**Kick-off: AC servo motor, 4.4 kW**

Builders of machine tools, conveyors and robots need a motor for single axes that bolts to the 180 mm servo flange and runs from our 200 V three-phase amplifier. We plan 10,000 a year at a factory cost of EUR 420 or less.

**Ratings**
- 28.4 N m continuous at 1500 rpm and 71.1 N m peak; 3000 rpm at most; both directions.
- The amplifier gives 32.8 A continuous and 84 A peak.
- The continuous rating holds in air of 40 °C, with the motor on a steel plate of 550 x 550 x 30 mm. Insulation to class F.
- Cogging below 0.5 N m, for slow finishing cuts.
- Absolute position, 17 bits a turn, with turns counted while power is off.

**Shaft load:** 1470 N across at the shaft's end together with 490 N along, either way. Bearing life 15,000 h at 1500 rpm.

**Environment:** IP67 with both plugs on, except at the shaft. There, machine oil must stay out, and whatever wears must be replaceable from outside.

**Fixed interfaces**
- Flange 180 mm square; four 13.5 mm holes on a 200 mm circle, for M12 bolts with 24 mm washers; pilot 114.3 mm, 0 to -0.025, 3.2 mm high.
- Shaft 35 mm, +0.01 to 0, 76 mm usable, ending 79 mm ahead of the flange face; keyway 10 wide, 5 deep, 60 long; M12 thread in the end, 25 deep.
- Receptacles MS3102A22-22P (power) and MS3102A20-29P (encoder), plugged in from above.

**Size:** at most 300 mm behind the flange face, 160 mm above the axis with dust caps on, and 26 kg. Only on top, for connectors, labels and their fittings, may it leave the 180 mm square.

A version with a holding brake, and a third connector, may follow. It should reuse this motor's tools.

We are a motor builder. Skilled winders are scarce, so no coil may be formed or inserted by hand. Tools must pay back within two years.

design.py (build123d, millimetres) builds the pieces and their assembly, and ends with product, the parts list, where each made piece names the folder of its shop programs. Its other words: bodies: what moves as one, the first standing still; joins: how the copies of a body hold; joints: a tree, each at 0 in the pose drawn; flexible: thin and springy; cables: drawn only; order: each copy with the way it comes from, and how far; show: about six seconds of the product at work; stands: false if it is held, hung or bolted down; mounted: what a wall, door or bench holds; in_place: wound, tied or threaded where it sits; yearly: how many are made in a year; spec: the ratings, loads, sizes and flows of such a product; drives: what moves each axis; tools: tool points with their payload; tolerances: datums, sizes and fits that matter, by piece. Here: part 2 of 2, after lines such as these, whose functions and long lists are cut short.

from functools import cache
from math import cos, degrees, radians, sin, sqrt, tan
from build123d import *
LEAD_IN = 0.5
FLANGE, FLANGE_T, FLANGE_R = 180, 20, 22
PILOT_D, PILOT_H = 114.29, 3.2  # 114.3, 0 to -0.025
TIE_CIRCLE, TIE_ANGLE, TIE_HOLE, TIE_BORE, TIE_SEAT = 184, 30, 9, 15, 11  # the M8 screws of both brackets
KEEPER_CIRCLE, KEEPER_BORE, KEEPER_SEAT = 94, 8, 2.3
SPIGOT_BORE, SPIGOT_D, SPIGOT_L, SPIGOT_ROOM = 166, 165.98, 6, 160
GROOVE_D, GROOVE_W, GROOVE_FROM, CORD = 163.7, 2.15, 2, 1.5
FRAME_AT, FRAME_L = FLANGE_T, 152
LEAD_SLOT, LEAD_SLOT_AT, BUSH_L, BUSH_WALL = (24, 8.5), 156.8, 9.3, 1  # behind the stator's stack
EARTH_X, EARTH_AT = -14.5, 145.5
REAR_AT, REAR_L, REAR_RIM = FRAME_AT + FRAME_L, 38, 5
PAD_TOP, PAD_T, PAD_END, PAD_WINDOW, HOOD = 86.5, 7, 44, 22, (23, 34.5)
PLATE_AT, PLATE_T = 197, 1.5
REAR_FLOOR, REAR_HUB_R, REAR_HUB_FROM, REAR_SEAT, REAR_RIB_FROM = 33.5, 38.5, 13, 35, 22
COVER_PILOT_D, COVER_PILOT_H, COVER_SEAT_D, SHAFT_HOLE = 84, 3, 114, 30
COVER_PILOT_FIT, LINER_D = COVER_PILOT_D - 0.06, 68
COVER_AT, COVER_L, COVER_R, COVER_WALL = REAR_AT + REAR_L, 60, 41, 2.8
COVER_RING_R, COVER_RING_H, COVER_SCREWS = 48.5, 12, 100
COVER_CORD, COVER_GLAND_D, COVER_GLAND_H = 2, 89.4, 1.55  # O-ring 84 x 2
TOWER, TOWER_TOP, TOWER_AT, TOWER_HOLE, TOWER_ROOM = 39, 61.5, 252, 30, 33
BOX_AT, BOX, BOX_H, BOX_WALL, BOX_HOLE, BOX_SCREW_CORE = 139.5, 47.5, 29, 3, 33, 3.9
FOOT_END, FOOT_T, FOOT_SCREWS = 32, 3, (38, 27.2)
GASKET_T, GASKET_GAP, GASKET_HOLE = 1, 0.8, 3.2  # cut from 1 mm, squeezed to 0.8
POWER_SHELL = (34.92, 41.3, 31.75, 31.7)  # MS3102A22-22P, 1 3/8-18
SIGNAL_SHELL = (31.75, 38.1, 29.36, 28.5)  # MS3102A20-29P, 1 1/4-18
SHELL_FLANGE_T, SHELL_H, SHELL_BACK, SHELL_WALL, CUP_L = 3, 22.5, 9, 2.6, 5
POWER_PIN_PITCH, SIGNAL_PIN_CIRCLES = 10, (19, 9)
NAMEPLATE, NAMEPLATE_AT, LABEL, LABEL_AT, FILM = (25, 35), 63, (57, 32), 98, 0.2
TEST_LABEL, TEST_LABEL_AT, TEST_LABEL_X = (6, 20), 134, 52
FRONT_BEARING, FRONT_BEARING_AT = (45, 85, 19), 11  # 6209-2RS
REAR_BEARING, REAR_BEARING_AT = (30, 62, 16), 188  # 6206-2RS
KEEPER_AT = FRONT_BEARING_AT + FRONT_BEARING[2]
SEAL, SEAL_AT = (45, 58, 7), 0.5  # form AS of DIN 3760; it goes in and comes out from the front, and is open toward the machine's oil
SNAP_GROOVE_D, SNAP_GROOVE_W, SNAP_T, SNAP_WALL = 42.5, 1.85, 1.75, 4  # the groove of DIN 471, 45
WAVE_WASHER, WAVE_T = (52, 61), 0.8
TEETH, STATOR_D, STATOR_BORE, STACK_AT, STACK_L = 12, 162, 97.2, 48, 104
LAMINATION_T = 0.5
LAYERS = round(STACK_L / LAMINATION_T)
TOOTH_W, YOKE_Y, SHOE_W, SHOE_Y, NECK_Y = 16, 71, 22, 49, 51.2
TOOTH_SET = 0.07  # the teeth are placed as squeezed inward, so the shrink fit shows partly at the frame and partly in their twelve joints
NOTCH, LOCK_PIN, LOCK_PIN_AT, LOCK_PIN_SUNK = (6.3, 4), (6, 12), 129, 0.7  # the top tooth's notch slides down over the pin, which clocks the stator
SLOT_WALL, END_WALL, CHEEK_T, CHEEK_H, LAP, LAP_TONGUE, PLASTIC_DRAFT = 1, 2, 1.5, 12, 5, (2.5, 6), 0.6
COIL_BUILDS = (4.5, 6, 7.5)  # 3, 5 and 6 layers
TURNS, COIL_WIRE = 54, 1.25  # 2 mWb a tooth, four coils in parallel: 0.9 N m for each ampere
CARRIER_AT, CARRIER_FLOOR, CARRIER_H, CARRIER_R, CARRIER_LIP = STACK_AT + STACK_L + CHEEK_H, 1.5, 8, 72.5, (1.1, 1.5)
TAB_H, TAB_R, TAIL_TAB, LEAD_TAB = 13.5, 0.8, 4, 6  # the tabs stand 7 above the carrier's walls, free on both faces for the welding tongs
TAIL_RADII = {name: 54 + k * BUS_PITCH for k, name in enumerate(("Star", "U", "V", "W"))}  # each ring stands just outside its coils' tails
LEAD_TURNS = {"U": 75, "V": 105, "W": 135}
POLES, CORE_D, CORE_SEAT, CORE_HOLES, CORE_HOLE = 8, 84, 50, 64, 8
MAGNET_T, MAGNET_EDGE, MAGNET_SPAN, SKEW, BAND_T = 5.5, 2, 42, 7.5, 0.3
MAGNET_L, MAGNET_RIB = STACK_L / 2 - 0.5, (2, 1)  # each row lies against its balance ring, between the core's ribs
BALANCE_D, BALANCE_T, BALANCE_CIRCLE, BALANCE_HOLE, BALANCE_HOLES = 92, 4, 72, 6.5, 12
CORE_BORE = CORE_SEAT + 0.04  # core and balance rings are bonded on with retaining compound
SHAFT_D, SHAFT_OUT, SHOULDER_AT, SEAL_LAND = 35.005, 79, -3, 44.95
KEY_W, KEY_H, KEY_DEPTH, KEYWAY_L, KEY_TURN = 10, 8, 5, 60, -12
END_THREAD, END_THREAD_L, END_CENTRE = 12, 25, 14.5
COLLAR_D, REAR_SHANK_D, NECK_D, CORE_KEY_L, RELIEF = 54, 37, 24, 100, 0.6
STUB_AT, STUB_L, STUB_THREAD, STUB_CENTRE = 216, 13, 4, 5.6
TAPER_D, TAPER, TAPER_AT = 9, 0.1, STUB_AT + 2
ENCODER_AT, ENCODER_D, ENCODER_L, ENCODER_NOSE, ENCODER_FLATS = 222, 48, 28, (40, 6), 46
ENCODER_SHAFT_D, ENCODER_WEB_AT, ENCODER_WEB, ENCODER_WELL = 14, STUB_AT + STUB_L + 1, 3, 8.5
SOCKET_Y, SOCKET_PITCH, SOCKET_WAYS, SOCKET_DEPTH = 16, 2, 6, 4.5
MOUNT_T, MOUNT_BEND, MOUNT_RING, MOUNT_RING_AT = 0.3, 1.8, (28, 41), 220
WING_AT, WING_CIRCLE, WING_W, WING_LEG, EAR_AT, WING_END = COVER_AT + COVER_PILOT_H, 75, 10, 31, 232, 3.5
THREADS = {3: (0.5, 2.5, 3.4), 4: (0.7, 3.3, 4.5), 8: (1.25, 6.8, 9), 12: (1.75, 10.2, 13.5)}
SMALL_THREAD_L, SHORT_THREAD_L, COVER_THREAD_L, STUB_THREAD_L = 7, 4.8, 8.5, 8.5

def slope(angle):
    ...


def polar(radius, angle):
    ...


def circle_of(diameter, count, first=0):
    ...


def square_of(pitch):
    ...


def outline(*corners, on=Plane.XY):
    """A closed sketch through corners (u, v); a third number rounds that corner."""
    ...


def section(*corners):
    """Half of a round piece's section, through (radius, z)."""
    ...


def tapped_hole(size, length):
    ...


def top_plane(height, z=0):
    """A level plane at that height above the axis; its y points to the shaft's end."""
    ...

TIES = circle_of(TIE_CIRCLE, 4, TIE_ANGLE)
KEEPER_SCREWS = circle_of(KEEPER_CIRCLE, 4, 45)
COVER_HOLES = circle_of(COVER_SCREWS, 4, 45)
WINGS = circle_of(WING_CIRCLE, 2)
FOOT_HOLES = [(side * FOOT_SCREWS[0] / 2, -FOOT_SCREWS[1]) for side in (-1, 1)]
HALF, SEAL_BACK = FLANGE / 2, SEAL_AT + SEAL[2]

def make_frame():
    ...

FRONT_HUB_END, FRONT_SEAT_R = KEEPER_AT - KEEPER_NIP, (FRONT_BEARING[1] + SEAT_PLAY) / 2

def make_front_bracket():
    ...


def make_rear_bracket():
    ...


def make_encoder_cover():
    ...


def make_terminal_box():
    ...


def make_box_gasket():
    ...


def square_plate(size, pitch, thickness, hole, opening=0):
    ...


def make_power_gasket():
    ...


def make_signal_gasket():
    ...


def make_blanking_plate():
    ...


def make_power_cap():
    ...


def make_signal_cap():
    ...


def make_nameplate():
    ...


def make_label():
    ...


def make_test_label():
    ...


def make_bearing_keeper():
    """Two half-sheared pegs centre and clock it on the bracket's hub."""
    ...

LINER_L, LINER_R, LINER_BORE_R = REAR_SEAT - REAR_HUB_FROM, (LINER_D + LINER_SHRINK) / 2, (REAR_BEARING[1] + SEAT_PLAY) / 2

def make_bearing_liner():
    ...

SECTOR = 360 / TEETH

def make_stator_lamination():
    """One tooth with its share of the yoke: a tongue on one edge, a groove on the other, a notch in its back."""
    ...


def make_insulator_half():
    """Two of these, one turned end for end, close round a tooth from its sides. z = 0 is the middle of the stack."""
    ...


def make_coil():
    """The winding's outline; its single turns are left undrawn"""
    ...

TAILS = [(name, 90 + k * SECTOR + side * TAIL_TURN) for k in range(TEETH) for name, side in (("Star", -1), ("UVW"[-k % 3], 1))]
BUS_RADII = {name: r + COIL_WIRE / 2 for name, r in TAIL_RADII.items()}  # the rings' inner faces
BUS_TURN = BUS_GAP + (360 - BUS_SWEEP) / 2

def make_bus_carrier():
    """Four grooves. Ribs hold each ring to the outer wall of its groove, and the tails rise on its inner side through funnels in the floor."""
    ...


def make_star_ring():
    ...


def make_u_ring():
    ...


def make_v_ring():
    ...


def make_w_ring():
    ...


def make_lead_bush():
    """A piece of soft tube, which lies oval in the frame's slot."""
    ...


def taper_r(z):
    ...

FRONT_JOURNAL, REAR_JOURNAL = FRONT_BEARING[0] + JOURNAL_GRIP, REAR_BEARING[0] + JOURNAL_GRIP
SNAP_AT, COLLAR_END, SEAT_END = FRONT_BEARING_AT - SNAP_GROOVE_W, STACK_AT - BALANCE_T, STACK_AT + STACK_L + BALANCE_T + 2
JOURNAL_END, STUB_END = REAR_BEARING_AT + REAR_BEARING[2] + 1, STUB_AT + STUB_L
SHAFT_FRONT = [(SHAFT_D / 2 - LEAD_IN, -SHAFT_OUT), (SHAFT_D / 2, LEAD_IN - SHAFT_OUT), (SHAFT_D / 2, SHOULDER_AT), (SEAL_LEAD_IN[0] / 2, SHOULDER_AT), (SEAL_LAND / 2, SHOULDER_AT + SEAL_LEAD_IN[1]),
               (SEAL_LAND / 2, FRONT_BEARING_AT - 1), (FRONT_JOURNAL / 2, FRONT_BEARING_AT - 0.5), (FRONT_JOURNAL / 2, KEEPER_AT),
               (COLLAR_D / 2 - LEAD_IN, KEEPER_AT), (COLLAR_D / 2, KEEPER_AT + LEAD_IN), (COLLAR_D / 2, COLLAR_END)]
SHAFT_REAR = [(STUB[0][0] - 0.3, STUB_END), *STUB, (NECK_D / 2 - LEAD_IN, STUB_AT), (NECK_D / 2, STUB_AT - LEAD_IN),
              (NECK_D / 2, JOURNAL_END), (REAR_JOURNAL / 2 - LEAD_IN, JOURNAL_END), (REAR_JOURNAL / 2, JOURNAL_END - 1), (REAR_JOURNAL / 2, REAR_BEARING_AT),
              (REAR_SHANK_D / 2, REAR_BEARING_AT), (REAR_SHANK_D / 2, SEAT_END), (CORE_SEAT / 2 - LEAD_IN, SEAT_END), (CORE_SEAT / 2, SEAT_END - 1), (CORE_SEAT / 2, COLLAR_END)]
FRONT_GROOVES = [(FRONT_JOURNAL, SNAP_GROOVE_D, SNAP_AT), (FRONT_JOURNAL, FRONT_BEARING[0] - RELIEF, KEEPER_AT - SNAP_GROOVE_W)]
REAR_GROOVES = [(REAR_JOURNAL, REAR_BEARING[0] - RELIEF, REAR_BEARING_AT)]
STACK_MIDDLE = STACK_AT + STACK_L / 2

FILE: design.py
def make_shaft():
    """Its keyways face -y."""
    with BuildPart() as shaft:
        revolve(section((0, -SHAFT_OUT), *SHAFT_FRONT, *SHAFT_REAR[::-1], (0, STUB_END)), Axis.Z)
        for outside, root, z in FRONT_GROOVES + REAR_GROOVES:
            revolve(section((root / 2, z), (outside, z), (outside, z + SNAP_GROOVE_W), (root / 2, z + SNAP_GROOVE_W)), Axis.Z, mode=Mode.SUBTRACT)
        for diameter, middle, length in ((SHAFT_D, -SHAFT_OUT, 2 * KEYWAY_L), (CORE_SEAT, STACK_MIDDLE, CORE_KEY_L)):
            with BuildSketch(Plane.XZ.offset(diameter / 2 - KEY_DEPTH)):
                with Locations((0, middle)):
                    SlotOverall(length, KEY_W, rotation=90)
            extrude(amount=KEY_H, mode=Mode.SUBTRACT)
        for end, size, length, centre in ((Location((0, 0, -SHAFT_OUT), (180, 0, 0)), END_THREAD, END_THREAD_L, END_CENTRE), (Location((0, 0, STUB_END)), STUB_THREAD, STUB_THREAD_L, STUB_CENTRE)):
            with Locations(end):
                add(tapped_hole(size, length), mode=Mode.SUBTRACT)
                Cone(0, centre / 2, centre / 2 / slope(30), align=(Align.CENTER, Align.CENTER, Align.MAX), mode=Mode.SUBTRACT)
    return shaft.part


def make_rotor_lamination():
    """Its ribs stand half the skew off the keyway; the rear half of the stack is turned over, which offsets the second row of magnets."""
    with BuildPart() as lamination:
        with BuildSketch():
            Circle(CORE_D / 2)
            with PolarLocations(CORE_D / 2, POLES, -SKEW / 2):
                RectangleRounded(2 * MAGNET_RIB[1], MAGNET_RIB[0], 0.3)
            Circle(CORE_BORE / 2, mode=Mode.SUBTRACT)
            RectangleRounded(KEY_W + 0.04, CORE_SEAT / 2 + KEY_H - KEY_DEPTH + 0.3, 0.3, align=(Align.CENTER, Align.MAX), mode=Mode.SUBTRACT)
            with Locations(*circle_of(CORE_HOLES, POLES, 180 / POLES)):
                Circle(CORE_HOLE / 2, mode=Mode.SUBTRACT)
        extrude(amount=LAMINATION_T)
    return lamination.part


def make_magnet():
    """Thicker in the middle than at its edges, for a sine-shaped field."""
    r, side = CORE_D / 2, MAGNET_SPAN / 2
    with BuildPart() as magnet:
        with BuildSketch():
            with BuildLine():
                seat = ThreePointArc(polar(r, -side), (r, 0), polar(r, side))
                crown = ThreePointArc(polar(r + MAGNET_EDGE, -side), (r + MAGNET_T, 0), polar(r + MAGNET_EDGE, side))
                Line(seat @ 0, crown @ 0)
                Line(seat @ 1, crown @ 1)
            make_face()
        extrude(amount=MAGNET_L, dir=(0, 0, 1))
    return magnet.part


def ring(bore, outside, height):
    with BuildPart() as piece:
        with BuildSketch():
            Circle(outside / 2)
            Circle(bore / 2, mode=Mode.SUBTRACT)
        extrude(amount=height)
    return piece.part


def make_magnet_band():
    """The roving lies flat from crown to crown; drawn round"""
    return ring(CORE_D + 2 * MAGNET_T, CORE_D + 2 * (MAGNET_T + BAND_T), STACK_L)


def make_balance_ring():
    with BuildPart() as piece:
        revolve(section((CORE_BORE / 2 + LEAD_IN, 0), (BALANCE_D / 2, 0), (BALANCE_D / 2, BALANCE_T), (CORE_BORE / 2, BALANCE_T), (CORE_BORE / 2, LEAD_IN)), Axis.Z)
        with Locations(*circle_of(BALANCE_CIRCLE, BALANCE_HOLES)):
            Hole(BALANCE_HOLE / 2)
    return piece.part


def make_core_key():
    with BuildPart() as key:
        with BuildSketch(Plane.XZ):
            SlotOverall(CORE_KEY_L, KEY_W, rotation=90)
        extrude(amount=KEY_H)
    return key.part


# ---------------------------------------------------------------- encoder

WING_RISE, EAR_RISE = MOUNT_RING_AT - WING_AT, EAR_AT - MOUNT_RING_AT
SOCKET_L = (SOCKET_WAYS + 1) * SOCKET_PITCH


def make_encoder_mount():
    """A flat ring. Two wings step down to the bracket and give way in x; two ears rise to the encoder's flats and give way in y."""
    t, inside, outside, root = MOUNT_T, MOUNT_BEND, MOUNT_BEND + MOUNT_T, MOUNT_RING[0] / 2 + 1
    tip, ear, top = WING_CIRCLE / 2 + WING_END, ENCODER_FLATS / 2, EAR_RISE + WING_END
    wing_side = outline((root, 0), (WING_LEG, 0, inside), (WING_LEG, -WING_RISE, outside), (tip, -WING_RISE), (tip, t - WING_RISE),
                        (WING_LEG + t, t - WING_RISE, inside), (WING_LEG + t, t, outside), (root, t), on=Plane.XZ)
    ear_side = outline((root, 0), (ear + t, 0, outside), (ear + t, top), (ear, top), (ear, t, inside), (root, t), on=Plane.YZ)
    with BuildPart() as mount:
        for turn in (0, 180):
            for side in (wing_side, ear_side):
                extrude(Rotation(0, 0, turn) * side, WING_W / 2, both=True)
        across = [e for e in mount.edges() if abs(e.length - t) < 0.001]
        fillet([e for e in across if abs(e.center().X) > tip - 0.01 or e.center().Z > top - 0.01], WING_END)
        add(ring(*MOUNT_RING, t))
        with Locations(*WINGS):
            Hole(THREADS[3][2] / 2)
        with Locations(top_plane(0, EAR_RISE)):
            Hole(THREADS[3][2] / 2)
    return mount.part


ENCODER_SHAFT_END = ENCODER_AT + ENCODER_L - 2
EAR_HOLES = [Location((0, side * ENCODER_FLATS / 2, EAR_AT - ENCODER_AT), (-90 * side, 0, 0)) for side in (1, -1)]


def make_encoder_case():
    """Its bearings, disc, optics and board are left undrawn. Its back covers the shaft, and has a keyed socket, JST PH, six ways."""
    (nose, step), r, bore, roof = ENCODER_NOSE, ENCODER_D / 2, ENCODER_SHAFT_D / 2 + 0.03, ENCODER_SHAFT_END - ENCODER_AT + 0.05
    with BuildPart() as case:
        revolve(section((bore, 0), (nose / 2, 0), (nose / 2, step), (r, step), (r, ENCODER_L, 1.5), (ENCODER_WELL / 2, ENCODER_L), (ENCODER_WELL / 2, roof), (bore, roof)), Axis.Z)
        Box(ENCODER_D + 1, ENCODER_FLATS, 3 * ENCODER_L, mode=Mode.INTERSECT)
        with Locations(*EAR_HOLES):
            add(tapped_hole(3, SMALL_THREAD_L), mode=Mode.SUBTRACT)
        with BuildSketch(Plane((0, SOCKET_Y, ENCODER_L))):
            Rectangle(SOCKET_L - 1, 3.5)
            Rectangle(SOCKET_L - 5, 2.3, align=(Align.CENTER, Align.MIN))
        extrude(amount=-SOCKET_DEPTH, mode=Mode.SUBTRACT)
    return case.part


def make_encoder_shaft():
    """The centre screw bears on its web, and draws it onto the motor's taper."""
    r, web, end, hole = ENCODER_SHAFT_D / 2, ENCODER_WEB_AT - TAPER_AT, ENCODER_SHAFT_END - TAPER_AT, THREADS[STUB_THREAD][2] / 2
    with BuildPart() as hollow:
        revolve(section((TAPER_D / 2, 0), (r, 0), (r, end), (ENCODER_WELL / 2, end), (ENCODER_WELL / 2, web + ENCODER_WEB), (hole, web + ENCODER_WEB), (hole, web), (taper_r(ENCODER_WEB_AT), web)), Axis.Z)
    return hollow.part


def make_harness_plug():  # its rib keys it in the socket
    with BuildPart() as plug:
        with BuildSketch():
            Rectangle(SOCKET_L - 0.96, 3.54)
            Rectangle(SOCKET_L - 5.2, 2.2, align=(Align.CENTER, Align.MIN))
        extrude(amount=5)
        with BuildSketch(Plane.XY.offset(5)):
            Rectangle(SOCKET_L, 4.5)
        extrude(amount=1.5)
    return plug.part


# ---------------------------------------------------------------- bought parts

def ball_track(bore, outside, width, play=0):
    """The room that a bearing's balls run in."""
    with BuildSketch(Plane.XZ) as track:
        with Locations(((bore + outside) / 4, width / 2)):
            Circle(0.15 * (outside - bore) + play)
    return track.sketch


def bearing_inner(bore, outside, width):
    with BuildPart() as inner:
        r, land = bore / 2, bore / 2 + 0.16 * (outside - bore)
        revolve(section((r, 0, 1), (land, 0), (land, width), (r, width, 1)), Axis.Z)
        revolve(ball_track(bore, outside, width, 0.02), Axis.Z, mode=Mode.SUBTRACT)
    return inner.part


def bearing_outer(bore, outside, width):
    """With its balls, and its seals, which lie 0.6 behind its faces."""
    with BuildPart() as outer:
        r, land, lip = outside / 2, outside / 2 - 0.13 * (outside - bore), bore / 2 + 0.16 * (outside - bore) + 0.03
        revolve(section((r, 0, 1), (r, width, 1), (land, width), (land, width - 0.6), (lip, width - 0.6), (lip, 0.6), (land, 0.6), (land, 0)), Axis.Z)
        revolve(ball_track(bore, outside, width), Axis.Z)
    return outer.part


def make_oil_seal():
    """z = 0 is its closed back, which has the dust lip; grease lies between the two lips. Its garter spring is left undrawn"""
    lip, r, width = SEAL_LAND / 2 - 0.25, SEAL[1] / 2 + 0.125, SEAL[2]
    with BuildPart() as seal:
        revolve(section((lip + 0.2, 0), (r - 0.4, 0), (r, 0.8), (r, width), (r - 1.6, width), (r - 1.6, 1.8, 0.5), (lip + 3, 1.8, 0.5), (lip + 3, 6), (lip + 1, 6), (lip, 4.8),
                        (lip + 1.2, 1.6), (lip + 0.2, 0.4)), Axis.Z)
    return seal.part


def make_snap_ring():
    """Two turns of flat wire, without lugs; drawn as one"""
    with BuildPart() as clip:
        add(ring(SNAP_GROOVE_D, SNAP_GROOVE_D + 2 * SNAP_WALL, SNAP_T))
        Box(1, 2 * SNAP_GROOVE_D, 3 * SNAP_T, align=(Align.CENTER, Align.MIN, Align.CENTER), mode=Mode.SUBTRACT)
    return clip.part


WAVE_ROOM = REAR_AT + REAR_SEAT - REAR_BEARING_AT - REAR_BEARING[2]


def make_wave_washer():
    """Three waves, 4.5 high when free, 155 N as fitted; drawn 0.2 into each of the faces that it presses."""
    rise = (WAVE_ROOM - WAVE_T) / 2
    rims = [Edge.make_spline([Vector(*polar(d / 2, a), rise + (rise + 0.2) * cos(radians(3 * a))) for a in range(0, 360, 10)], periodic=True) for d in WAVE_WASHER]
    with BuildPart() as washer:
        add(Solid.extrude(Face.make_surface_from_curves(*rims), (0, 0, WAVE_T)))
    return washer.part


def o_ring(middle, cord):
    with BuildPart() as seal:
        Torus(middle / 2, cord / 2)
    return seal.part


def shell(thread, flange, pitch, barrel):
    """A box-mounting receptacle; z = 0 is the underside of its flange. Its coupling thread is drawn plain"""
    r, bore = thread / 2, thread / 2 - SHELL_WALL
    with BuildPart() as piece:
        add(square_plate(flange, pitch, SHELL_FLANGE_T, GASKET_HOLE, 2 * bore))
        revolve(section((bore, -SHELL_BACK), (barrel / 2, -SHELL_BACK), (barrel / 2, 1), (r - 1, 1), (r - 1, 5.5), (r, 6.5), (r, SHELL_H - 0.8), (r - 0.8, SHELL_H), (bore, SHELL_H)), Axis.Z)
        with Locations((0, bore, SHELL_H - 8.5)):
            Box(2, 2.4, 14)
        add(ring(2 * bore, 2 * bore + 1.2, 2), mode=Mode.SUBTRACT)
    return piece.part


def insert(thread, pins, pin):
    with BuildPart() as piece:
        with BuildSketch(Plane.XY.offset(-SHELL_BACK)):
            Circle(thread / 2 - SHELL_WALL)
            with Locations(*pins):
                Circle(pin / 2, mode=Mode.SUBTRACT)
        extrude(amount=SHELL_BACK + 6)
        add(ring(thread - 2 * SHELL_WALL, thread - 2 * SHELL_WALL + 1.2, 2))
        with Locations(*pins):
            Cylinder(pin / 2 + 0.4, 2, mode=Mode.SUBTRACT)
    return piece.part


def contact(pin, cup):
    low = -SHELL_BACK - CUP_L
    with BuildPart() as piece:
        revolve(section((0, low), (cup / 2, low), (cup / 2, -SHELL_BACK), (pin / 2, -SHELL_BACK), (pin / 2, SHELL_H - 4, pin * 0.4), (0, SHELL_H - 4)), Axis.Z)
        Cylinder(pin / 2 + 0.4, 2)
    return piece.part


# Inserts 22-22 and 20-29: seen on the pins, their letters run clockwise from the shell's key
POWER_PINS = [(y, x) for x, y in square_of(POWER_PIN_PITCH)]
SIGNAL_PINS = circle_of(SIGNAL_PIN_CIRCLES[0], 12, 105)[::-1] + circle_of(SIGNAL_PIN_CIRCLES[1], 5, 162)[::-1]
POWER_PIN, SIGNAL_PIN = dict(zip("ABCD", POWER_PINS)), dict(zip("ABCDEFGHJKLMNPRST", SIGNAL_PINS))


def make_earth_lug():
    with BuildPart() as lug:
        with BuildSketch():
            Circle(4.2)
            Rectangle(9, 4, align=(Align.MIN, Align.CENTER))
            Circle(4.3 / 2, mode=Mode.SUBTRACT)
        extrude(amount=0.8)
        with Locations(Location((8.5, 0, 2.3), (0, 90, 0))):
            Cylinder(2.2, 5)
    return lug.part


def socket_screw(size, length):
    """ISO 4762"""
    head, key = {4: (7, 3), 8: (13, 6)}[size]
    with BuildPart() as screw:
        revolve(section((0, -length), (0.42 * size, -length), (size / 2, 0.08 * size - length), (size / 2, 0), (head / 2, 0), (head / 2, 0.9 * size), (head / 2 - 0.09 * size, size), (0, size)), Axis.Z)
        with BuildSketch(Plane.XY.offset(size)):
            RegularPolygon(key / 2, 6, major_radius=False)
        extrude(amount=-0.55 * size, mode=Mode.SUBTRACT)
    return screw.part


def pan_screw(size, length):
    """ISO 7045"""
    head, height = {3: (5.6, 2.4), 4: (8, 3.1)}[size]
    with BuildPart() as screw:
        revolve(section((0, -length), (0.44 * size, -length), (size / 2, 0.12 * size - length), (size / 2, 0), (head / 2, 0), (head / 2, height, 0.55 * height), (0, height)), Axis.Z)
        with BuildSketch(Plane.XY.offset(height)):
            Rectangle(size, size / 5)
            Rectangle(size / 5, size)
        extrude(amount=-0.6 * height, mode=Mode.SUBTRACT)
    return screw.part


def make_lock_pin():
    """A slotted spring pin, 6.5 across when free."""
    r, length = LOCK_PIN[0] / 2 + 0.02, LOCK_PIN[1]
    with BuildPart() as pin:
        revolve(section((r - 1.2, 0), (r, 0), (r, 1.2 - length), (r - 0.35, -length), (r - 1.2, -length)), Axis.Z)
        Box(0.5, 2 * r, 2 * length, align=(Align.CENTER, Align.MIN, Align.CENTER), mode=Mode.SUBTRACT)
    return pin.part


# ---------------------------------------------------------------- places

MOTOR = Plane((0, 0, HALF), x_dir=(0, 1, 0), z_dir=(1, 0, 0)).location  # the shaft's axis lies along x
FLIP, TURN_OVER = Rotation(180, 0, 0), Location((0, 0, LAMINATION_T), (0, 180, 0))


def at(z, x=0, y=0, turn=0):
    return MOTOR * Location((x, y, z), (0, 0, turn))


def tooth_at(z, tooth):
    return at(z, turn=tooth * SECTOR) * Pos(0, -TOOTH_SET, 0)


def rotor_at(z, x=0, y=0, turn=0):
    return at(0, turn=KEY_TURN) * Location((x, y, z), (0, 0, turn))


def on_top(height, z, x=0, y=0):
    return MOTOR * top_plane(height, z).location * Location((x, y, 0))


BOX_BASE = HALF + GASKET_GAP
POWER_BASE, SIGNAL_BASE, PLATE_BASE = BOX_BASE + BOX_H + GASKET_GAP, TOWER_TOP + GASKET_GAP, PAD_TOP + GASKET_GAP
SQUEEZE = (GASKET_T - GASKET_GAP) / 2
BUS_AT, PLUG_AT, HUB_SCREW_AT = CARRIER_AT + CARRIER_FLOOR, ENCODER_AT + ENCODER_L - SOCKET_DEPTH, ENCODER_WEB_AT + ENCODER_WEB
WASHER_T, TOOTHED_T, SEAL_WASHER_T, EARTH_STACK = 1.6, 0.4, 1, (0.5, 1.3)
SPRING_WASHERS = {4: (4.1, 7, 1.2), 8: (8.1, 12.7, 2)}  # DIN 7980, pressed flat
SPRING_T = {size: washer[2] for size, washer in SPRING_WASHERS.items()}
MAGNET_TURNS = [(row, (k + 0.5) * 360 / POLES + (row - 0.5) * SKEW) for row in (0, 1) for k in range(POLES)]
# Where the M3 screws outside bear: (height, z, x, y)
POWER_SEATS = [(POWER_BASE + SHELL_FLANGE_T, BOX_AT, x, y) for x, y in square_of(POWER_SHELL[2])]
SIGNAL_SEATS = [(SIGNAL_BASE + SHELL_FLANGE_T, TOWER_AT, x, y) for x, y in square_of(SIGNAL_SHELL[2])]
PLATE_SEATS = [(PLATE_BASE + PLATE_T, PLATE_AT, x, y) for x, y in square_of(SIGNAL_SHELL[2])]
FOOT_SEATS = [(BOX_BASE + FOOT_T, BOX_AT, x, y) for x, y in FOOT_HOLES]
MOUNT_SEATS = [*[at(ENCODER_AT) * hole * Pos(0, 0, MOUNT_T) for hole in EAR_HOLES], *[at(WING_AT + MOUNT_T, x, y) for x, y in WINGS]]
ON_WASHER = Pos(0, 0, TOOTHED_T)
SPIGOT_RING = (SPIGOT_BORE + GROOVE_D) / 2

if __name__ == "__main__":
    stator_lamination, rotor_lamination, insulator, coil, magnet = make_stator_lamination(), make_rotor_lamination(), make_insulator_half(), make_coil(), make_magnet()
    balance_ring, signal_gasket, spigot_ring = make_balance_ring(), make_signal_gasket(), o_ring(SPIGOT_RING, CORD)
    power_pin, signal_pin, washer, spring_washer = contact(3.6, 5.5), contact(1.6, 2.4), ring(8.4, 16, WASHER_T), ring(*SPRING_WASHERS[8])
    cover_washer, seal_washer, toothed_washer = ring(*SPRING_WASHERS[4]), ring(4.5, 7, SEAL_WASHER_T), ring(3.2, 6, TOOTHED_T)
    front_screw, rear_screw, keeper_screw, cover_screw = socket_screw(8, 25), socket_screw(8, 55), socket_screw(4, 35), socket_screw(4, 20)
    short_screw, small_screw, signal_screw, power_screw = pan_screw(3, 6), pan_screw(3, 8), pan_screw(3, 10), pan_screw(3, 40)
    assembly = Compound(children=[
        at(FRAME_AT) * make_frame(),  # Frame-1
        at(0) * make_front_bracket(),  # Front bracket-1
        at(REAR_AT) * make_rear_bracket(),  # Rear bracket-1
        at(COVER_AT) * make_encoder_cover(),  # Encoder cover-1
        *[at(TIE_SEAT - SPRING_T[8], x, y) * FLIP * front_screw for x, y in TIES],  # Front screw
        *[at(COVER_AT, x, y) * washer for x, y in TIES],  # Rear washer
        *[at(z, x, y) * spring_washer for z in (TIE_SEAT - SPRING_T[8], COVER_AT + WASHER_T) for x, y in TIES],  # Spring washer
        *[at(COVER_AT + WASHER_T + SPRING_T[8], x, y) * rear_screw for x, y in TIES],  # Rear screw
        *[at(COVER_AT + COVER_RING_H, x, y) * cover_washer for x, y in COVER_HOLES],  # Cover washer
        *[at(COVER_AT + COVER_RING_H + SPRING_T[4], x, y) * cover_screw for x, y in COVER_HOLES],  # Cover screw
        at(FRAME_AT - GROOVE_FROM - GROOVE_W / 2) * spigot_ring,  # Bracket O-ring-1
        at(REAR_AT - GROOVE_FROM - GROOVE_W / 2) * spigot_ring,  # Bracket O-ring-2
        at(COVER_AT + COVER_GLAND_H / 2) * o_ring(COVER_PILOT_D + COVER_CORD, COVER_CORD),  # Cover O-ring-1
        at(SEAL_BACK) * FLIP * make_oil_seal(),  # Oil seal-1
        at(FRONT_BEARING_AT) * bearing_outer(*FRONT_BEARING),  # Front bearing outer-1
        at(FRONT_BEARING_AT) * bearing_inner(*FRONT_BEARING),  # Front bearing inner-1
        at(KEEPER_AT) * make_bearing_keeper(),  # Bearing keeper-1
        *[at(KEEPER_SEAT, x, y) * FLIP * seal_washer for x, y in KEEPER_SCREWS],  # Sealing washer
        *[at(KEEPER_SEAT - SEAL_WASHER_T, x, y) * FLIP * keeper_screw for x, y in KEEPER_SCREWS],  # Keeper screw
        at(REAR_AT + REAR_HUB_FROM) * make_bearing_liner(),  # Bearing liner-1
        at(REAR_BEARING_AT) * bearing_outer(*REAR_BEARING),  # Rear bearing outer-1
        at(REAR_BEARING_AT) * bearing_inner(*REAR_BEARING),  # Rear bearing inner-1
        at(REAR_BEARING_AT + REAR_BEARING[2]) * make_wave_washer(),  # Wave washer-1
        *[tooth_at(STACK_AT + n * LAMINATION_T, k) * stator_lamination for k in range(TEETH) for n in range(LAYERS)],  # Stator lamination
        *[tooth_at(STACK_MIDDLE, k) * Rotation(0, side, 0) * insulator for k in range(TEETH) for side in (0, 180)],  # Insulator half
        *[tooth_at(STACK_MIDDLE, k) * coil for k in range(TEETH)],  # Coil
        at(CARRIER_AT) * make_bus_carrier(),  # Bus carrier-1
        at(BUS_AT, turn=BUS_TURN) * make_star_ring(),  # Star ring-1
        at(BUS_AT, turn=BUS_TURN) * make_u_ring(),  # U ring-1
        at(BUS_AT, turn=BUS_TURN) * make_v_ring(),  # V ring-1
        at(BUS_AT, turn=BUS_TURN) * make_w_ring(),  # W ring-1
        on_top(HALF - LOCK_PIN_SUNK, LOCK_PIN_AT) * make_lock_pin(),  # Stator pin-1
        on_top(HALF - BUSH_L - 0.2, LEAD_SLOT_AT) * make_lead_bush(),  # Lead bush-1
        rotor_at(0) * make_shaft(),  # Shaft-1
        rotor_at(FRONT_BEARING_AT - SNAP_T) * make_snap_ring(),  # Snap ring-1
        rotor_at(STACK_MIDDLE, y=KEY_DEPTH - CORE_SEAT / 2) * make_core_key(),  # Core key-1
        *[rotor_at(STACK_AT + n * LAMINATION_T) * (TURN_OVER if n >= LAYERS / 2 else Location()) * rotor_lamination for n in range(LAYERS)],  # Rotor lamination
        *[rotor_at(z) * balance_ring for z in (COLLAR_END, STACK_AT + STACK_L)],  # Balance ring
        *[rotor_at(STACK_AT + row * (STACK_L - MAGNET_L), turn=turn) * magnet for row, turn in MAGNET_TURNS],  # Magnet
        rotor_at(STACK_AT) * make_magnet_band(),  # Magnet band-1
        at(ENCODER_AT) * make_encoder_case(),  # Encoder case-1
        rotor_at(TAPER_AT) * make_encoder_shaft(),  # Encoder shaft-1
        rotor_at(HUB_SCREW_AT) * cover_washer,  # Hub washer-1
        rotor_at(HUB_SCREW_AT + SPRING_T[STUB_THREAD]) * socket_screw(STUB_THREAD, 12),  # Hub screw-1
        at(MOUNT_RING_AT) * make_encoder_mount(),  # Encoder mount-1
        *[seat * toothed_washer for seat in MOUNT_SEATS],  # Wing washer
        *[seat * ON_WASHER * short_screw for seat in MOUNT_SEATS],  # Wing screw
        at(PLUG_AT, y=SOCKET_Y) * make_harness_plug(),  # Harness plug-1
        on_top(TOWER_TOP - SQUEEZE, TOWER_AT) * signal_gasket,  # Signal gasket-1
        on_top(SIGNAL_BASE, TOWER_AT) * shell(*SIGNAL_SHELL),  # Signal receptacle-1
        on_top(SIGNAL_BASE, TOWER_AT) * insert(SIGNAL_SHELL[0], SIGNAL_PINS, 1.6),  # Signal insert-1
        *[on_top(SIGNAL_BASE, TOWER_AT, x, y) * signal_pin for x, y in SIGNAL_PINS],  # Signal pin
        *[on_top(*seat) * ON_WASHER * signal_screw for seat in SIGNAL_SEATS],  # Signal screw
        on_top(SIGNAL_BASE + SHELL_H, TOWER_AT) * make_signal_cap(),  # Signal cap-1
        on_top(HALF, EARTH_AT, EARTH_X) * ring(4.3, 8, EARTH_STACK[0]),  # Earth washer-1
        on_top(HALF + EARTH_STACK[0], EARTH_AT, EARTH_X) * Rotation(0, 0, 90) * make_earth_lug(),  # Earth lug-1
        on_top(HALF + EARTH_STACK[1], EARTH_AT, EARTH_X) * pan_screw(4, 8),  # Earth screw-1
        on_top(HALF - SQUEEZE, BOX_AT) * make_box_gasket(),  # Box gasket-1
        on_top(BOX_BASE, BOX_AT) * make_terminal_box(),  # Terminal box-1
        *[on_top(*seat) * ON_WASHER * small_screw for seat in FOOT_SEATS],  # Foot screw
        on_top(BOX_BASE + BOX_H - SQUEEZE, BOX_AT) * make_power_gasket(),  # Power gasket-1
        on_top(POWER_BASE, BOX_AT) * shell(*POWER_SHELL),  # Power receptacle-1
        on_top(POWER_BASE, BOX_AT) * insert(POWER_SHELL[0], POWER_PINS, 3.6),  # Power insert-1
        *[on_top(POWER_BASE, BOX_AT, x, y) * power_pin for x, y in POWER_PINS],  # Power pin
        *[on_top(*seat) * ON_WASHER * power_screw for seat in POWER_SEATS],  # Power screw
        on_top(POWER_BASE + SHELL_H, BOX_AT) * make_power_cap(),  # Power cap-1
        on_top(PAD_TOP - SQUEEZE, PLATE_AT) * signal_gasket,  # Signal gasket-2
        on_top(PLATE_BASE, PLATE_AT) * make_blanking_plate(),  # Blanking plate-1
        *[on_top(*seat) * ON_WASHER * short_screw for seat in PLATE_SEATS],  # Plate screw
        *[on_top(*seat) * toothed_washer for seat in FOOT_SEATS + POWER_SEATS + PLATE_SEATS + SIGNAL_SEATS],  # Toothed washer
        on_top(HALF, NAMEPLATE_AT) * make_nameplate(),  # Nameplate-1
        on_top(HALF, LABEL_AT) * make_label(),  # Label-1
        on_top(HALF, TEST_LABEL_AT, TEST_LABEL_X) * make_test_label(),  # Test label-1
    ])


# ---------------------------------------------------------------- the product

def copies(name, count, first=1):
    return [f"{name}-{n}" for n in range(first, first + count)]


def way(x, y, z):
    """A direction of the motor's own frame, in the product's."""
    return [round(z, 3), round(x, 3), round(y, 3)]


def point(x, y, z):
    return way(x, y + HALF, z)


def wire(d, finish, *stations):
    return {"d": d, "finish": finish, "through": [["housing", point(*place), way(*heading)] for place, heading in stations]}


def put(names, side, travel):
    return {"put": [names] if isinstance(names, str) else names, "from": side, "travel": travel}


def made(material, finish, folder):
    return {"folder": folder, "material": material, "finish": finish}


def bought(name, finish, material, grams, **more):
    return {"bought": name, "finish": finish, "material": material, "grams": grams, **more}


def band(diameter, z, size):
    """The limits of a round face, about its size as drawn."""
    return {"at": [diameter / 2, 0, z], "size": size}


def stack(tooth):
    return copies("Stator lamination", LAYERS, tooth * LAYERS + 1)


def coil_tail(name, angle):
    """Up through the carrier's floor and along the inner face of its ring's tab, to whose tip it is resistance welded."""
    x, y = polar(TAIL_RADII[name], angle)
    step = int((TAIL_RADII[name] + COIL_WIRE / 2 - NECK_Y - CHEEK_T) * len(COIL_BUILDS) / (YOKE_Y - NECK_Y - 2 * CHEEK_T))
    coil_end = STACK_AT + STACK_L + END_WALL + COIL_BUILDS[step]
    return wire(COIL_WIRE, "copper", ((x, y, coil_end), BACK), ((x, y, TAB_END - 1), BACK))


def phase_lead(name, finish, lane, pin):
    """Welded along its ring's wide tab. Its loop behind the winding lets the receptacle be lifted clear of the box; then it runs forward, and up through the frame's slot."""
    x, y = polar(BUS_RADII[name] - LEAD_D / 2, LEAD_TURNS[name])
    pin_x, pin_z = POWER_PIN[pin][0], BOX_AT - POWER_PIN[pin][1]
    return wire(LEAD_D, finish, ((x, y, TAB_END - 5), BACK), ((x, y, TAB_END), BACK), (((x + lane) / 2, (y + LEAD_Y) / 2, TAB_END + 13), (lane - x, LEAD_Y - y, 0)),
                ((lane, LEAD_Y, TAB_END), (0, 0, -1)), ((lane, LEAD_Y, LEAD_SLOT_AT + 10), (0, 0, -1)), ((lane, LEAD_Y + 11, LEAD_SLOT_AT - 1), UP), ((lane, LEAD_Y + 14, LEAD_SLOT_AT - 1.3), (0, 1, -0.2)),
                ((pin_x, POWER_CUPS, pin_z), (0, 1, -0.8)))


def earth_lead(pin):
    """In a loop in the box, so that it too lets the receptacle be lifted."""
    x, z = POWER_PIN[pin][0], BOX_AT - POWER_PIN[pin][1]
    return wire(LEAD_D, "green plastic", ((EARTH_X, HALF + 2.8, EARTH_AT - 11), (0, 0, -1)), ((-0.5, HALF + 4.5, EARTH_AT - 20.5), (1, 0.7, 0.7)),
                ((x, POWER_CUPS, z), (-1.5, 1, 0)))


def harness_wire(k, colour, pin):
    """In a loop behind the encoder, long enough to reach the plug with the cover off."""
    x, (pin_x, pin_y), z = (k - (SOCKET_WAYS - 1) / 2) * SOCKET_PITCH, SIGNAL_PIN[pin], PLUG_AT + 6.5
    return wire(1.1, f"{colour} plastic", ((x, SOCKET_Y, z), BACK), ((x, SOCKET_Y - 4, z + 4), (0, -1, 0)), ((x, -26, z + 4), (0, -1, 0)),
                ((x, -30, z + 8), BACK), ((x, -26, z + 12), UP), ((x, SOCKET_Y, z + 12), UP), ((pin_x, SIGNAL_CUPS, TOWER_AT - pin_y), UP))


BACK, UP = (0, 0, 1), (0, 1, 0)
FROM_REAR, FROM_FRONT, FROM_ABOVE = [1, 0, 0], [-1, 0, 0], [0, 0, 1]
LEAD_D, LEAD_Y, LEAD_LANE, TAB_END = 3.4, 75.7, 6, BUS_AT + TAB_H  # 4 mm2, with PTFE insulation
POWER_CUPS, SIGNAL_CUPS = POWER_BASE - SHELL_BACK - CUP_L, SIGNAL_BASE - SHELL_BACK - CUP_L
CORE = copies("Rotor lamination", LAYERS)
RINGS, LABELS = [f"{name} ring-1" for name in BUS_RADII], ["Nameplate-1", "Label-1", "Test label-1"]
POWER_UNIT = ["Power receptacle-1", "Power insert-1", *copies("Power pin", len(POWER_PINS))]
SIGNAL_UNIT = ["Signal receptacle-1", "Signal insert-1", *copies("Signal pin", len(SIGNAL_PINS))]

POWER_NAME, SIGNAL_NAME = "receptacle MS3102A22-22P, 4 pins, 46 A", "receptacle MS3102A20-29P, 17 pins"
ENCODER_UNIT = ["Encoder case-1", "Encoder shaft-1"]
ENCODER_NAME = "absolute encoder, size 48, 17 bits a turn, turns counted on a 3.6 V battery, RS-485, 5 V 0.1 A, rated to 110 C, with ball bearings and a 9 mm taper bore"
SPIGOT_LANDS = [band(SPIGOT_D, -z, "js6") for z in (GROOVE_FROM / 2, SPIGOT_L - 2 * LEAD_IN)]  # on both sides of the O-ring
FRONT_BEARING_MIDDLE, REAR_BEARING_MIDDLE = FRONT_BEARING_AT + FRONT_BEARING[2] / 2, REAR_BEARING_AT + REAR_BEARING[2] / 2
PILOT_BAND, SHAFT_BAND, JOURNAL_BAND = [-0.015, 0.01], [-0.005, 0.005], [-0.01, 0]
FRONT_NAME, REAR_NAME = "ball bearing 6209-2RS, 45 x 85 x 19", "ball bearing 6206-2RS, 30 x 62 x 16"

product = {
    "name": "AC servo motor, 180 mm frame, 4.4 kW",
    "yearly": 10000,
    "pieces": {
        "Frame": made("aluminium 6063-T6", "black paint", "frame"),
        "Front bracket": made("aluminium A380", "aluminium", "front_bracket"),
        "Rear bracket": made("aluminium A380", "black paint", "rear_bracket"),
        "Encoder cover": made("aluminium A380", "black paint", "encoder_cover"),
        "Terminal box": made("aluminium A380", "black paint", "terminal_box"),
        "Blanking plate": made("steel DC01", "black paint", "blanking_plate"),
        "Box gasket": made("rubber NBR", "black rubber", "box_gasket"),
        "Power gasket": made("rubber NBR", "black rubber", "power_gasket"),
        "Signal gasket": made("rubber NBR", "black rubber", "signal_gasket"),
        "Power cap": {**made("LDPE", "#e8402a plastic", "power_cap"), "flexible": True},  # a skirt 1 mm thick, which gives over the thread
        "Signal cap": {**made("LDPE", "#e8402a plastic", "signal_cap"), "flexible": True},
        "Nameplate": made("PET", "#dcdee0 plastic", "nameplate"),
        "Label": made("PET", "white plastic", "label"),
        "Test label": made("PET", "white plastic", "test_label"),
        "Bearing keeper": made("structural steel S355", "zinc steel", "bearing_keeper"),
        "Bearing liner": made("steel C45", "steel", "bearing_liner"),
        "Stator lamination": made("electrical steel M400-50A", "steel", "stator_lamination"),
        "Insulator half": made("PBT-GF30 V0", "#e6dfc8 plastic", "insulator_half"),
        "Bus carrier": made("PBT-GF30 V0", "#e6dfc8 plastic", "bus_carrier"),
        **{f"{name} ring": made("copper", "copper", f"{name.lower()}_ring") for name in BUS_RADII},
        "Shaft": made("steel C45", "steel", "shaft"),
        "Rotor lamination": made("electrical steel M400-50A", "steel", "rotor_lamination"),
        "Balance ring": made("stainless steel 304", "stainless steel", "balance_ring"),
        "Encoder mount": made("stainless spring steel 301", "stainless steel", "encoder_mount"),
        "Coil": bought(f"enamelled copper winding wire {COIL_WIRE} mm, class H, {TURNS} turns", "copper", "copper", 160),  # the wire is bought, and wound on the tooth
        "Magnet": bought("arc magnet, sintered NdFeB N38SH, nickel plated", "nickel", "steel", 54.5),
        "Magnet band": bought("aramid roving, wetted with epoxy", "#c9a636 plastic", "aramid fabric", 13),
        "Front bearing outer": bought(FRONT_NAME, "steel", "bearing steel 100Cr6", 290),
        "Front bearing inner": bought(FRONT_NAME, "steel", "bearing steel 100Cr6", 130),
        "Rear bearing outer": bought(REAR_NAME, "steel", "bearing steel 100Cr6", 140),
        "Rear bearing inner": bought(REAR_NAME, "steel", "bearing steel 100Cr6", 60),
        "Oil seal": bought("radial shaft seal with dust lip, AS 45 x 58 x 7, NBR", "black rubber", "rubber NBR", 11),
        "Snap ring": bought("spiral retaining ring 45 x 1.75, for the groove of a DIN 471 circlip", "blackened steel", "spring steel", 8, flexible=True),
        "Wave washer": bought("wave spring washer 52 x 61 x 0.8, 4.5 high free", "blackened steel", "spring steel", 5, flexible=True),
        "Core key": bought("parallel key DIN 6885 A 10 x 8 x 100", "steel", "steel C45", 61),  # as wide as the output key: one cutter mills both keyways
        "Encoder case": bought(ENCODER_NAME, "black paint", "aluminium 6061-T6", 65, threads=[
            {"male": False, "d": 3, "pitch": 0.5, "from": [0, side * ENCODER_FLATS / 2, EAR_AT - ENCODER_AT], "to": [0, side * (ENCODER_FLATS / 2 - SMALL_THREAD_L), EAR_AT - ENCODER_AT]} for side in (1, -1)]),
        "Encoder shaft": bought(ENCODER_NAME, "stainless steel", "stainless steel 303", 24),
        "Harness plug": bought("plug JST PHR-6", "white plastic", "PA6", 0.3),
        "Power receptacle": bought(POWER_NAME, "#22261e paint", "aluminium 6061-T6", 30),
        "Power insert": bought(POWER_NAME, "#27408a plastic", "bakelite", 14),
        "Power pin": bought(POWER_NAME, "silver", "brass C360", 3.4),
        "Signal receptacle": bought(SIGNAL_NAME, "#22261e paint", "aluminium 6061-T6", 26),
        "Signal insert": bought(SIGNAL_NAME, "#27408a plastic", "bakelite", 11),
        "Signal pin": bought(SIGNAL_NAME, "silver", "brass C360", 0.6),
        "Earth lug": bought("ring terminal M4, 4 mm2", "tin", "copper", 1),
        "Lead bush": bought(f"silicone tube 16 x 18, cut {BUSH_L} long", "#b5452a rubber", "silicone", 0.7),
        "Stator pin": bought("slotted spring pin ISO 8752 6 x 12", "blackened steel", "spring steel", 1.7),
        "Sealing washer": bought("bonded seal M4, 4.5 x 7 x 1, steel with an NBR lip", "zinc steel", "steel", 0.15),
        # Lock washers are drawn as plain flat rings
        "Earth washer": bought("toothed washer DIN 6797 A 4.3", "zinc steel", "spring steel", 0.1),
        "Toothed washer": bought("toothed washer DIN 6797 A 3.2", "blackened steel", "spring steel", 0.05),
        "Wing washer": bought("toothed washer DIN 6797 A 3.2", "zinc steel", "spring steel", 0.05),
        "Cover washer": bought("spring washer DIN 7980 4", "blackened steel", "spring steel", 0.2),
        "Hub washer": bought("spring washer DIN 7980 4", "blackened steel", "spring steel", 0.2),
        "Spring washer": bought("spring washer DIN 7980 8", "blackened steel", "spring steel", 1.1),
        "Rear washer": {"bought": "ISO7089 M8", "finish": "blackened steel"},
        "Bracket O-ring": {"bought": "ORING 163x1.5"},
        "Cover O-ring": {"bought": "ORING 84x2"},
        **{name: {"bought": size, "finish": "blackened steel"} for name, size in {
            "Front screw": "ISO4762 M8x25", "Rear screw": "ISO4762 M8x55", "Cover screw": "ISO4762 M4x20", "Hub screw": "ISO4762 M4x12",
            "Signal screw": "ISO7045 M3x10", "Foot screw": "ISO7045 M3x8", "Plate screw": "ISO7045 M3x6"}.items()},
        "Power screw": bought("pan head screw DIN 7985 M3x40", "blackened steel", "steel", 2.3, threads=[{"male": True, "d": 3, "pitch": 0.5, "from": [0, 0, 0], "to": [0, 0, -40]}]),
        "Keeper screw": {"bought": "ISO4762 M4x35"},
        "Wing screw": {"bought": "ISO7045 M3x6"},
        "Earth screw": {"bought": "ISO7045 M4x8"},
    },
    "bodies": {
        "housing": ["Frame-1"],
        "rotor": ["Shaft-1", "Snap ring-1", "Core key-1", *CORE, *copies("Balance ring", 2), *copies("Magnet", 2 * POLES), "Magnet band-1",
                  "Front bearing inner-1", "Rear bearing inner-1", "Encoder shaft-1", "Hub washer-1", "Hub screw-1"],
    },
    "joints": [{"name": "shaft", "type": "hinge", "on": "housing", "moves": "rotor", "at": point(0, 0, 0), "axis": FROM_FRONT}],
    "drives": [{"joint": "shaft", "by": ["Coil-1", "Magnet-1"], "rated": 28.4, "peak": 71.1, "speed": 18000, "brake": False}],
    "joins": [
        # The laminations are bonded by their coating, and the teeth hook into each other; varnish holds insulators, coils, carrier and rings.
        *[[a, b, "glue"] for k in range(TEETH) for a, b in zip(stack(k), stack(k)[1:])],
        [stack(0)[0], "Frame-1", "press"],  # the frame is shrunk onto the whole ring of teeth
        *[[f"Insulator half-{2 * k + side}", stack(k)[0], "glue"] for k in range(TEETH) for side in (1, 2)],
        *[[f"Coil-{k + 1}", f"Insulator half-{2 * k + 1}", "glue"] for k in range(TEETH)],
        *[["Bus carrier-1", f"Insulator half-{2 * k + 1}", "glue"] for k in range(TEETH)],
        *[[name, "Bus carrier-1", "glue"] for name in RINGS],
        *[[a, b, "glue"] for a, b in zip(CORE, CORE[1:])],
        *[[f"Magnet-{k + 1}", CORE[-row], "glue"] for k, (row, _) in enumerate(MAGNET_TURNS)],
        ["Magnet band-1", "Magnet-1", "tie"],
        *[[name, "Shaft-1", "glue"] for name in (CORE[0], "Balance ring-1", "Balance ring-2")],
        *[[name, "Shaft-1", "press"] for name in ("Front bearing inner-1", "Rear bearing inner-1")],
        ["Stator pin-1", "Frame-1", "press"],
        ["Lead bush-1", "Frame-1", "glue"],  # with silicone sealant
        ["Snap ring-1", "Shaft-1", "snap"],
        ["Oil seal-1", "Front bracket-1", "press"],
        ["Bearing liner-1", "Rear bracket-1", "press"],
        ["Harness plug-1", "Encoder case-1", "press"],  # held by its contacts and friction lock
        ["Power cap-1", "Power receptacle-1", "press"],
        ["Signal cap-1", "Signal receptacle-1", "press"],
        *[[name, "Frame-1", "glue"] for name in LABELS],
    ],
    # Supply, from an amplifier in a cabinet of its own, which also holds the breaker, the overload trip, the contactor and the stop circuit:
    #   200 V three-phase, 32.8 A rated, 84 A peak: power pins A (U), B (V) and C (W), three 4 mm2 leads, rings U, V and W, four coils each, star ring
    #   earth: power pin D, a 4 mm2 lead, the lug on the frame; toothed washers bond the painted box, the plate and both shells
    #   5 V, 0.1 A (signal pins H +, G -) and the amplifier's 3.6 V battery (T +, S -): harness, the encoder's socket; the same harness takes the RS-485 pair back (C +, D -)
    #   There is no brake and no fan.
    "cables": [
        *[coil_tail(*tail) for tail in TAILS],
        phase_lead("U", "red plastic", LEAD_LANE, "A"),
        phase_lead("V", "white plastic", 0, "B"),
        phase_lead("W", "blue plastic", -LEAD_LANE, "C"),
        earth_lead("D"),
        *[harness_wire(k, colour, pin) for k, (colour, pin) in enumerate(zip(("red", "orange", "grey", "black", "white", "blue"), "HTSGDC"))],
    ],
    "order": [
        put("Frame-1", FROM_ABOVE, 10),
        put("Stator pin-1", FROM_ABOVE, 20),
        {"group": "stator", "steps": [
            *[{"group": f"tooth {k + 1}", "steps": [
                *[put(name, FROM_REAR, 1) for name in stack(k)],
                *[put(f"Insulator half-{2 * k + side}", way(*polar(1, k * SECTOR + turn), 0), 40) for side, turn in ((1, 0), (2, 180))],
                {"put": [f"Coil-{k + 1}"], "in_place": "wound"}]} for k in range(TEETH)],
            *[put(f"@tooth {k + 1}", FROM_REAR, 135) for k in range(TEETH)],
            put("Bus carrier-1", FROM_REAR, 20),
            # Tails and leads are welded to the rings' tabs in the open, and the stator is varnished
            put(RINGS, FROM_REAR, 15)]},
        put("@stator", FROM_REAR, 145),
        # Once the frame is cold, its spigot, spigot bore and joint faces are finished, with the winding capped and the leads tied in
        put("Lead bush-1", FROM_ABOVE, 20),
        # The leads are led out through the bush from the open rear end, and soldered to the receptacle's cups above the box
        put("Earth washer-1", FROM_ABOVE, 15),
        put("Earth lug-1", FROM_ABOVE, 15),
        put("Earth screw-1", FROM_ABOVE, 20),
        put("Box gasket-1", FROM_ABOVE, 15),
        put("Terminal box-1", FROM_ABOVE, 20),
        put("Power gasket-1", FROM_ABOVE, 15),
        put(POWER_UNIT, FROM_ABOVE, 30),
        put(copies("Toothed washer", 6), FROM_ABOVE, 30),
        put(copies("Foot screw", 2) + copies("Power screw", 4), FROM_ABOVE, 65),
        put("Bracket O-ring-1", FROM_FRONT, 15),
        {"group": "rotor", "steps": [
            put("Shaft-1", FROM_ABOVE, 10),
            put("Balance ring-1", FROM_REAR, 190),
            put("Core key-1", way(*polar(1, KEY_TURN - 90), 0), 30),
            {"group": "core", "steps": [put(name, FROM_REAR, 1) for name in CORE]},
            put("@core", FROM_REAR, 190),
            put("Balance ring-2", FROM_REAR, 80),
            *[put(f"Magnet-{k + 1}", way(*polar(1, KEY_TURN + turn), 0), 20) for k, (_, turn) in enumerate(MAGNET_TURNS)],
            {"put": ["Magnet band-1"], "in_place": "wound"},
            put(["Rear bearing inner-1", "Rear bearing outer-1"], FROM_REAR, 45),
            {"group": "front bracket", "steps": [
                put("Front bracket-1", FROM_ABOVE, 10),
                put(["Front bearing inner-1", "Front bearing outer-1"], FROM_REAR, 25),
                put("Bearing keeper-1", FROM_REAR, 10),
                put(copies("Sealing washer", 4), FROM_FRONT, 15),
                put(copies("Keeper screw", 4), FROM_FRONT, 45)]},
            # Pressed on with a sleeve that bears on the inner ring, through the seal's bore
            put("@front bracket", FROM_FRONT, 120),
            put("Snap ring-1", FROM_FRONT, 95),
            put("Oil seal-1", FROM_FRONT, 90)]},
        # The shaft is held between its two centres, against the magnets' pull, while the frame slides over it
        put("@rotor", FROM_FRONT, 220),
        put(copies("Spring washer", 4), FROM_FRONT, 20),
        put(copies("Front screw", 4), FROM_FRONT, 40),
        # The liner is bored once it is in; grease keeps the wave washer on its seat
        {"group": "rear bracket", "steps": [
            put("Rear bracket-1", FROM_ABOVE, 10), put("Bearing liner-1", FROM_FRONT, 45), put("Wave washer-1", FROM_FRONT, 45), put("Bracket O-ring-2", FROM_FRONT, 15)]},
        put("@rear bracket", FROM_REAR, 65),
        put(copies("Rear washer", 4), FROM_REAR, 15),
        put(copies("Spring washer", 4, 5), FROM_REAR, 15),
        put(copies("Rear screw", 4), FROM_REAR, 65),
        put("Signal gasket-2", FROM_ABOVE, 15),
        put("Blanking plate-1", FROM_ABOVE, 20),
        put(copies("Toothed washer", 4, 7), FROM_ABOVE, 15),
        put(copies("Plate screw", 4), FROM_ABOVE, 20),
        {"group": "encoder", "steps": [
            put(ENCODER_UNIT, FROM_ABOVE, 10), put("Encoder mount-1", FROM_FRONT, 25),
            *[put(f"Wing {name}-{n}", way(0, side, 0), 15) for n, side in ((1, 1), (2, -1)) for name in ("washer", "screw")]]},
        put("@encoder", FROM_REAR, 25),
        put("Hub washer-1", FROM_REAR, 25),
        put("Hub screw-1", FROM_REAR, 35),
        # The wings are screwed down last, where the taper has put them; the zero is then written into the encoder
        put(copies("Wing washer", 2, 3), FROM_REAR, 45),
        put(copies("Wing screw", 2, 3), FROM_REAR, 50),
        put("Cover O-ring-1", FROM_REAR, 35),
        # The receptacle comes with its harness, whose plug goes down through the tower
        {"group": "cover", "steps": [
            put("Encoder cover-1", FROM_ABOVE, 10), put("Signal gasket-1", FROM_ABOVE, 15), put(SIGNAL_UNIT, FROM_ABOVE, 30),
            put(copies("Toothed washer", 4, 11), FROM_ABOVE, 25), put(copies("Signal screw", 4), FROM_ABOVE, 35)]},
        put("Harness plug-1", FROM_REAR, 15),
        put("@cover", FROM_REAR, 50),
        put(copies("Cover washer", 4), FROM_REAR, 55),
        put(copies("Cover screw", 4), FROM_REAR, 70),
        put(LABELS, FROM_ABOVE, 15),
        put(["Power cap-1", "Signal cap-1"], FROM_ABOVE, 25),
    ],
    "show": [{"move": {"shaft": 90}, "seconds": 0.8}, {"move": {"shaft": 180}, "seconds": 0.8}, {"move": {"shaft": 1260}, "seconds": 2.6, "steady": True}, {"move": {"shaft": 0}, "seconds": 1.8}],
    "tools": [{"on": "Shaft-1", "at": point(0, 0, -SHAFT_OUT), "payload_kg": 150}],
    # The spigots centre both bearings in the stator: transition fits. Stator and liner stay tight in their aluminium seats at rated load.
    # The bearings' seats lie within H7 and their journals are k5; the pilot is 114.3, 0 to -0.025, and the shaft's end 35, +0.01 to 0.
    "tolerances": {
        "Frame": {"features": [*SPIGOT_LANDS, band(SPIGOT_BORE, FRAME_L - SPIGOT_L / 2, "JS6"), band(STATOR_D, STACK_MIDDLE - FRAME_AT, "JS6")]},
        "Front bracket": {"features": [band(SPIGOT_BORE, FLANGE_T - SPIGOT_L / 2, "JS6"), band(2 * FRONT_SEAT_R, FRONT_BEARING_MIDDLE, "JS6"), band(PILOT_D, -PILOT_H / 2, PILOT_BAND)]},
        "Rear bracket": {"features": [*SPIGOT_LANDS, band(LINER_D, REAR_SEAT - LINER_L / 2, "JS6")]},
        "Bearing liner": {"features": [band(2 * LINER_R, LINER_L / 2, "js7"), band(2 * LINER_BORE_R, LINER_L / 2, "JS6")]},
        "Shaft": {"features": [band(SHAFT_D, -SHAFT_OUT / 2, SHAFT_BAND), band(FRONT_JOURNAL, FRONT_BEARING_MIDDLE, JOURNAL_BAND), band(REAR_JOURNAL, REAR_BEARING_MIDDLE, JOURNAL_BAND)]},
    },
    "stands": False,
    "mounted": ["Front bracket-1"],
    "spec": {
        "grams": 23000, "size": [350, 180, 234], "volts": 200, "watts": 4400, "ip": 67,  # IP67 leaves out the shaft's opening, and needs both plugs on
        "mates": [["Front bracket-1", "PCD 200"], ["Shaft-1", "M12"]],
        "loads": [{"on": "Shaft-1", "newtons": 1470, "way": [0, 0, -1], "at": point(0, 0, -SHAFT_OUT)}, {"on": "Shaft-1", "newtons": 490, "way": FROM_REAR, "at": point(0, 0, -SHAFT_OUT)},
                  {"joint": "shaft", "newton_metres": 71.1}],
    },
}
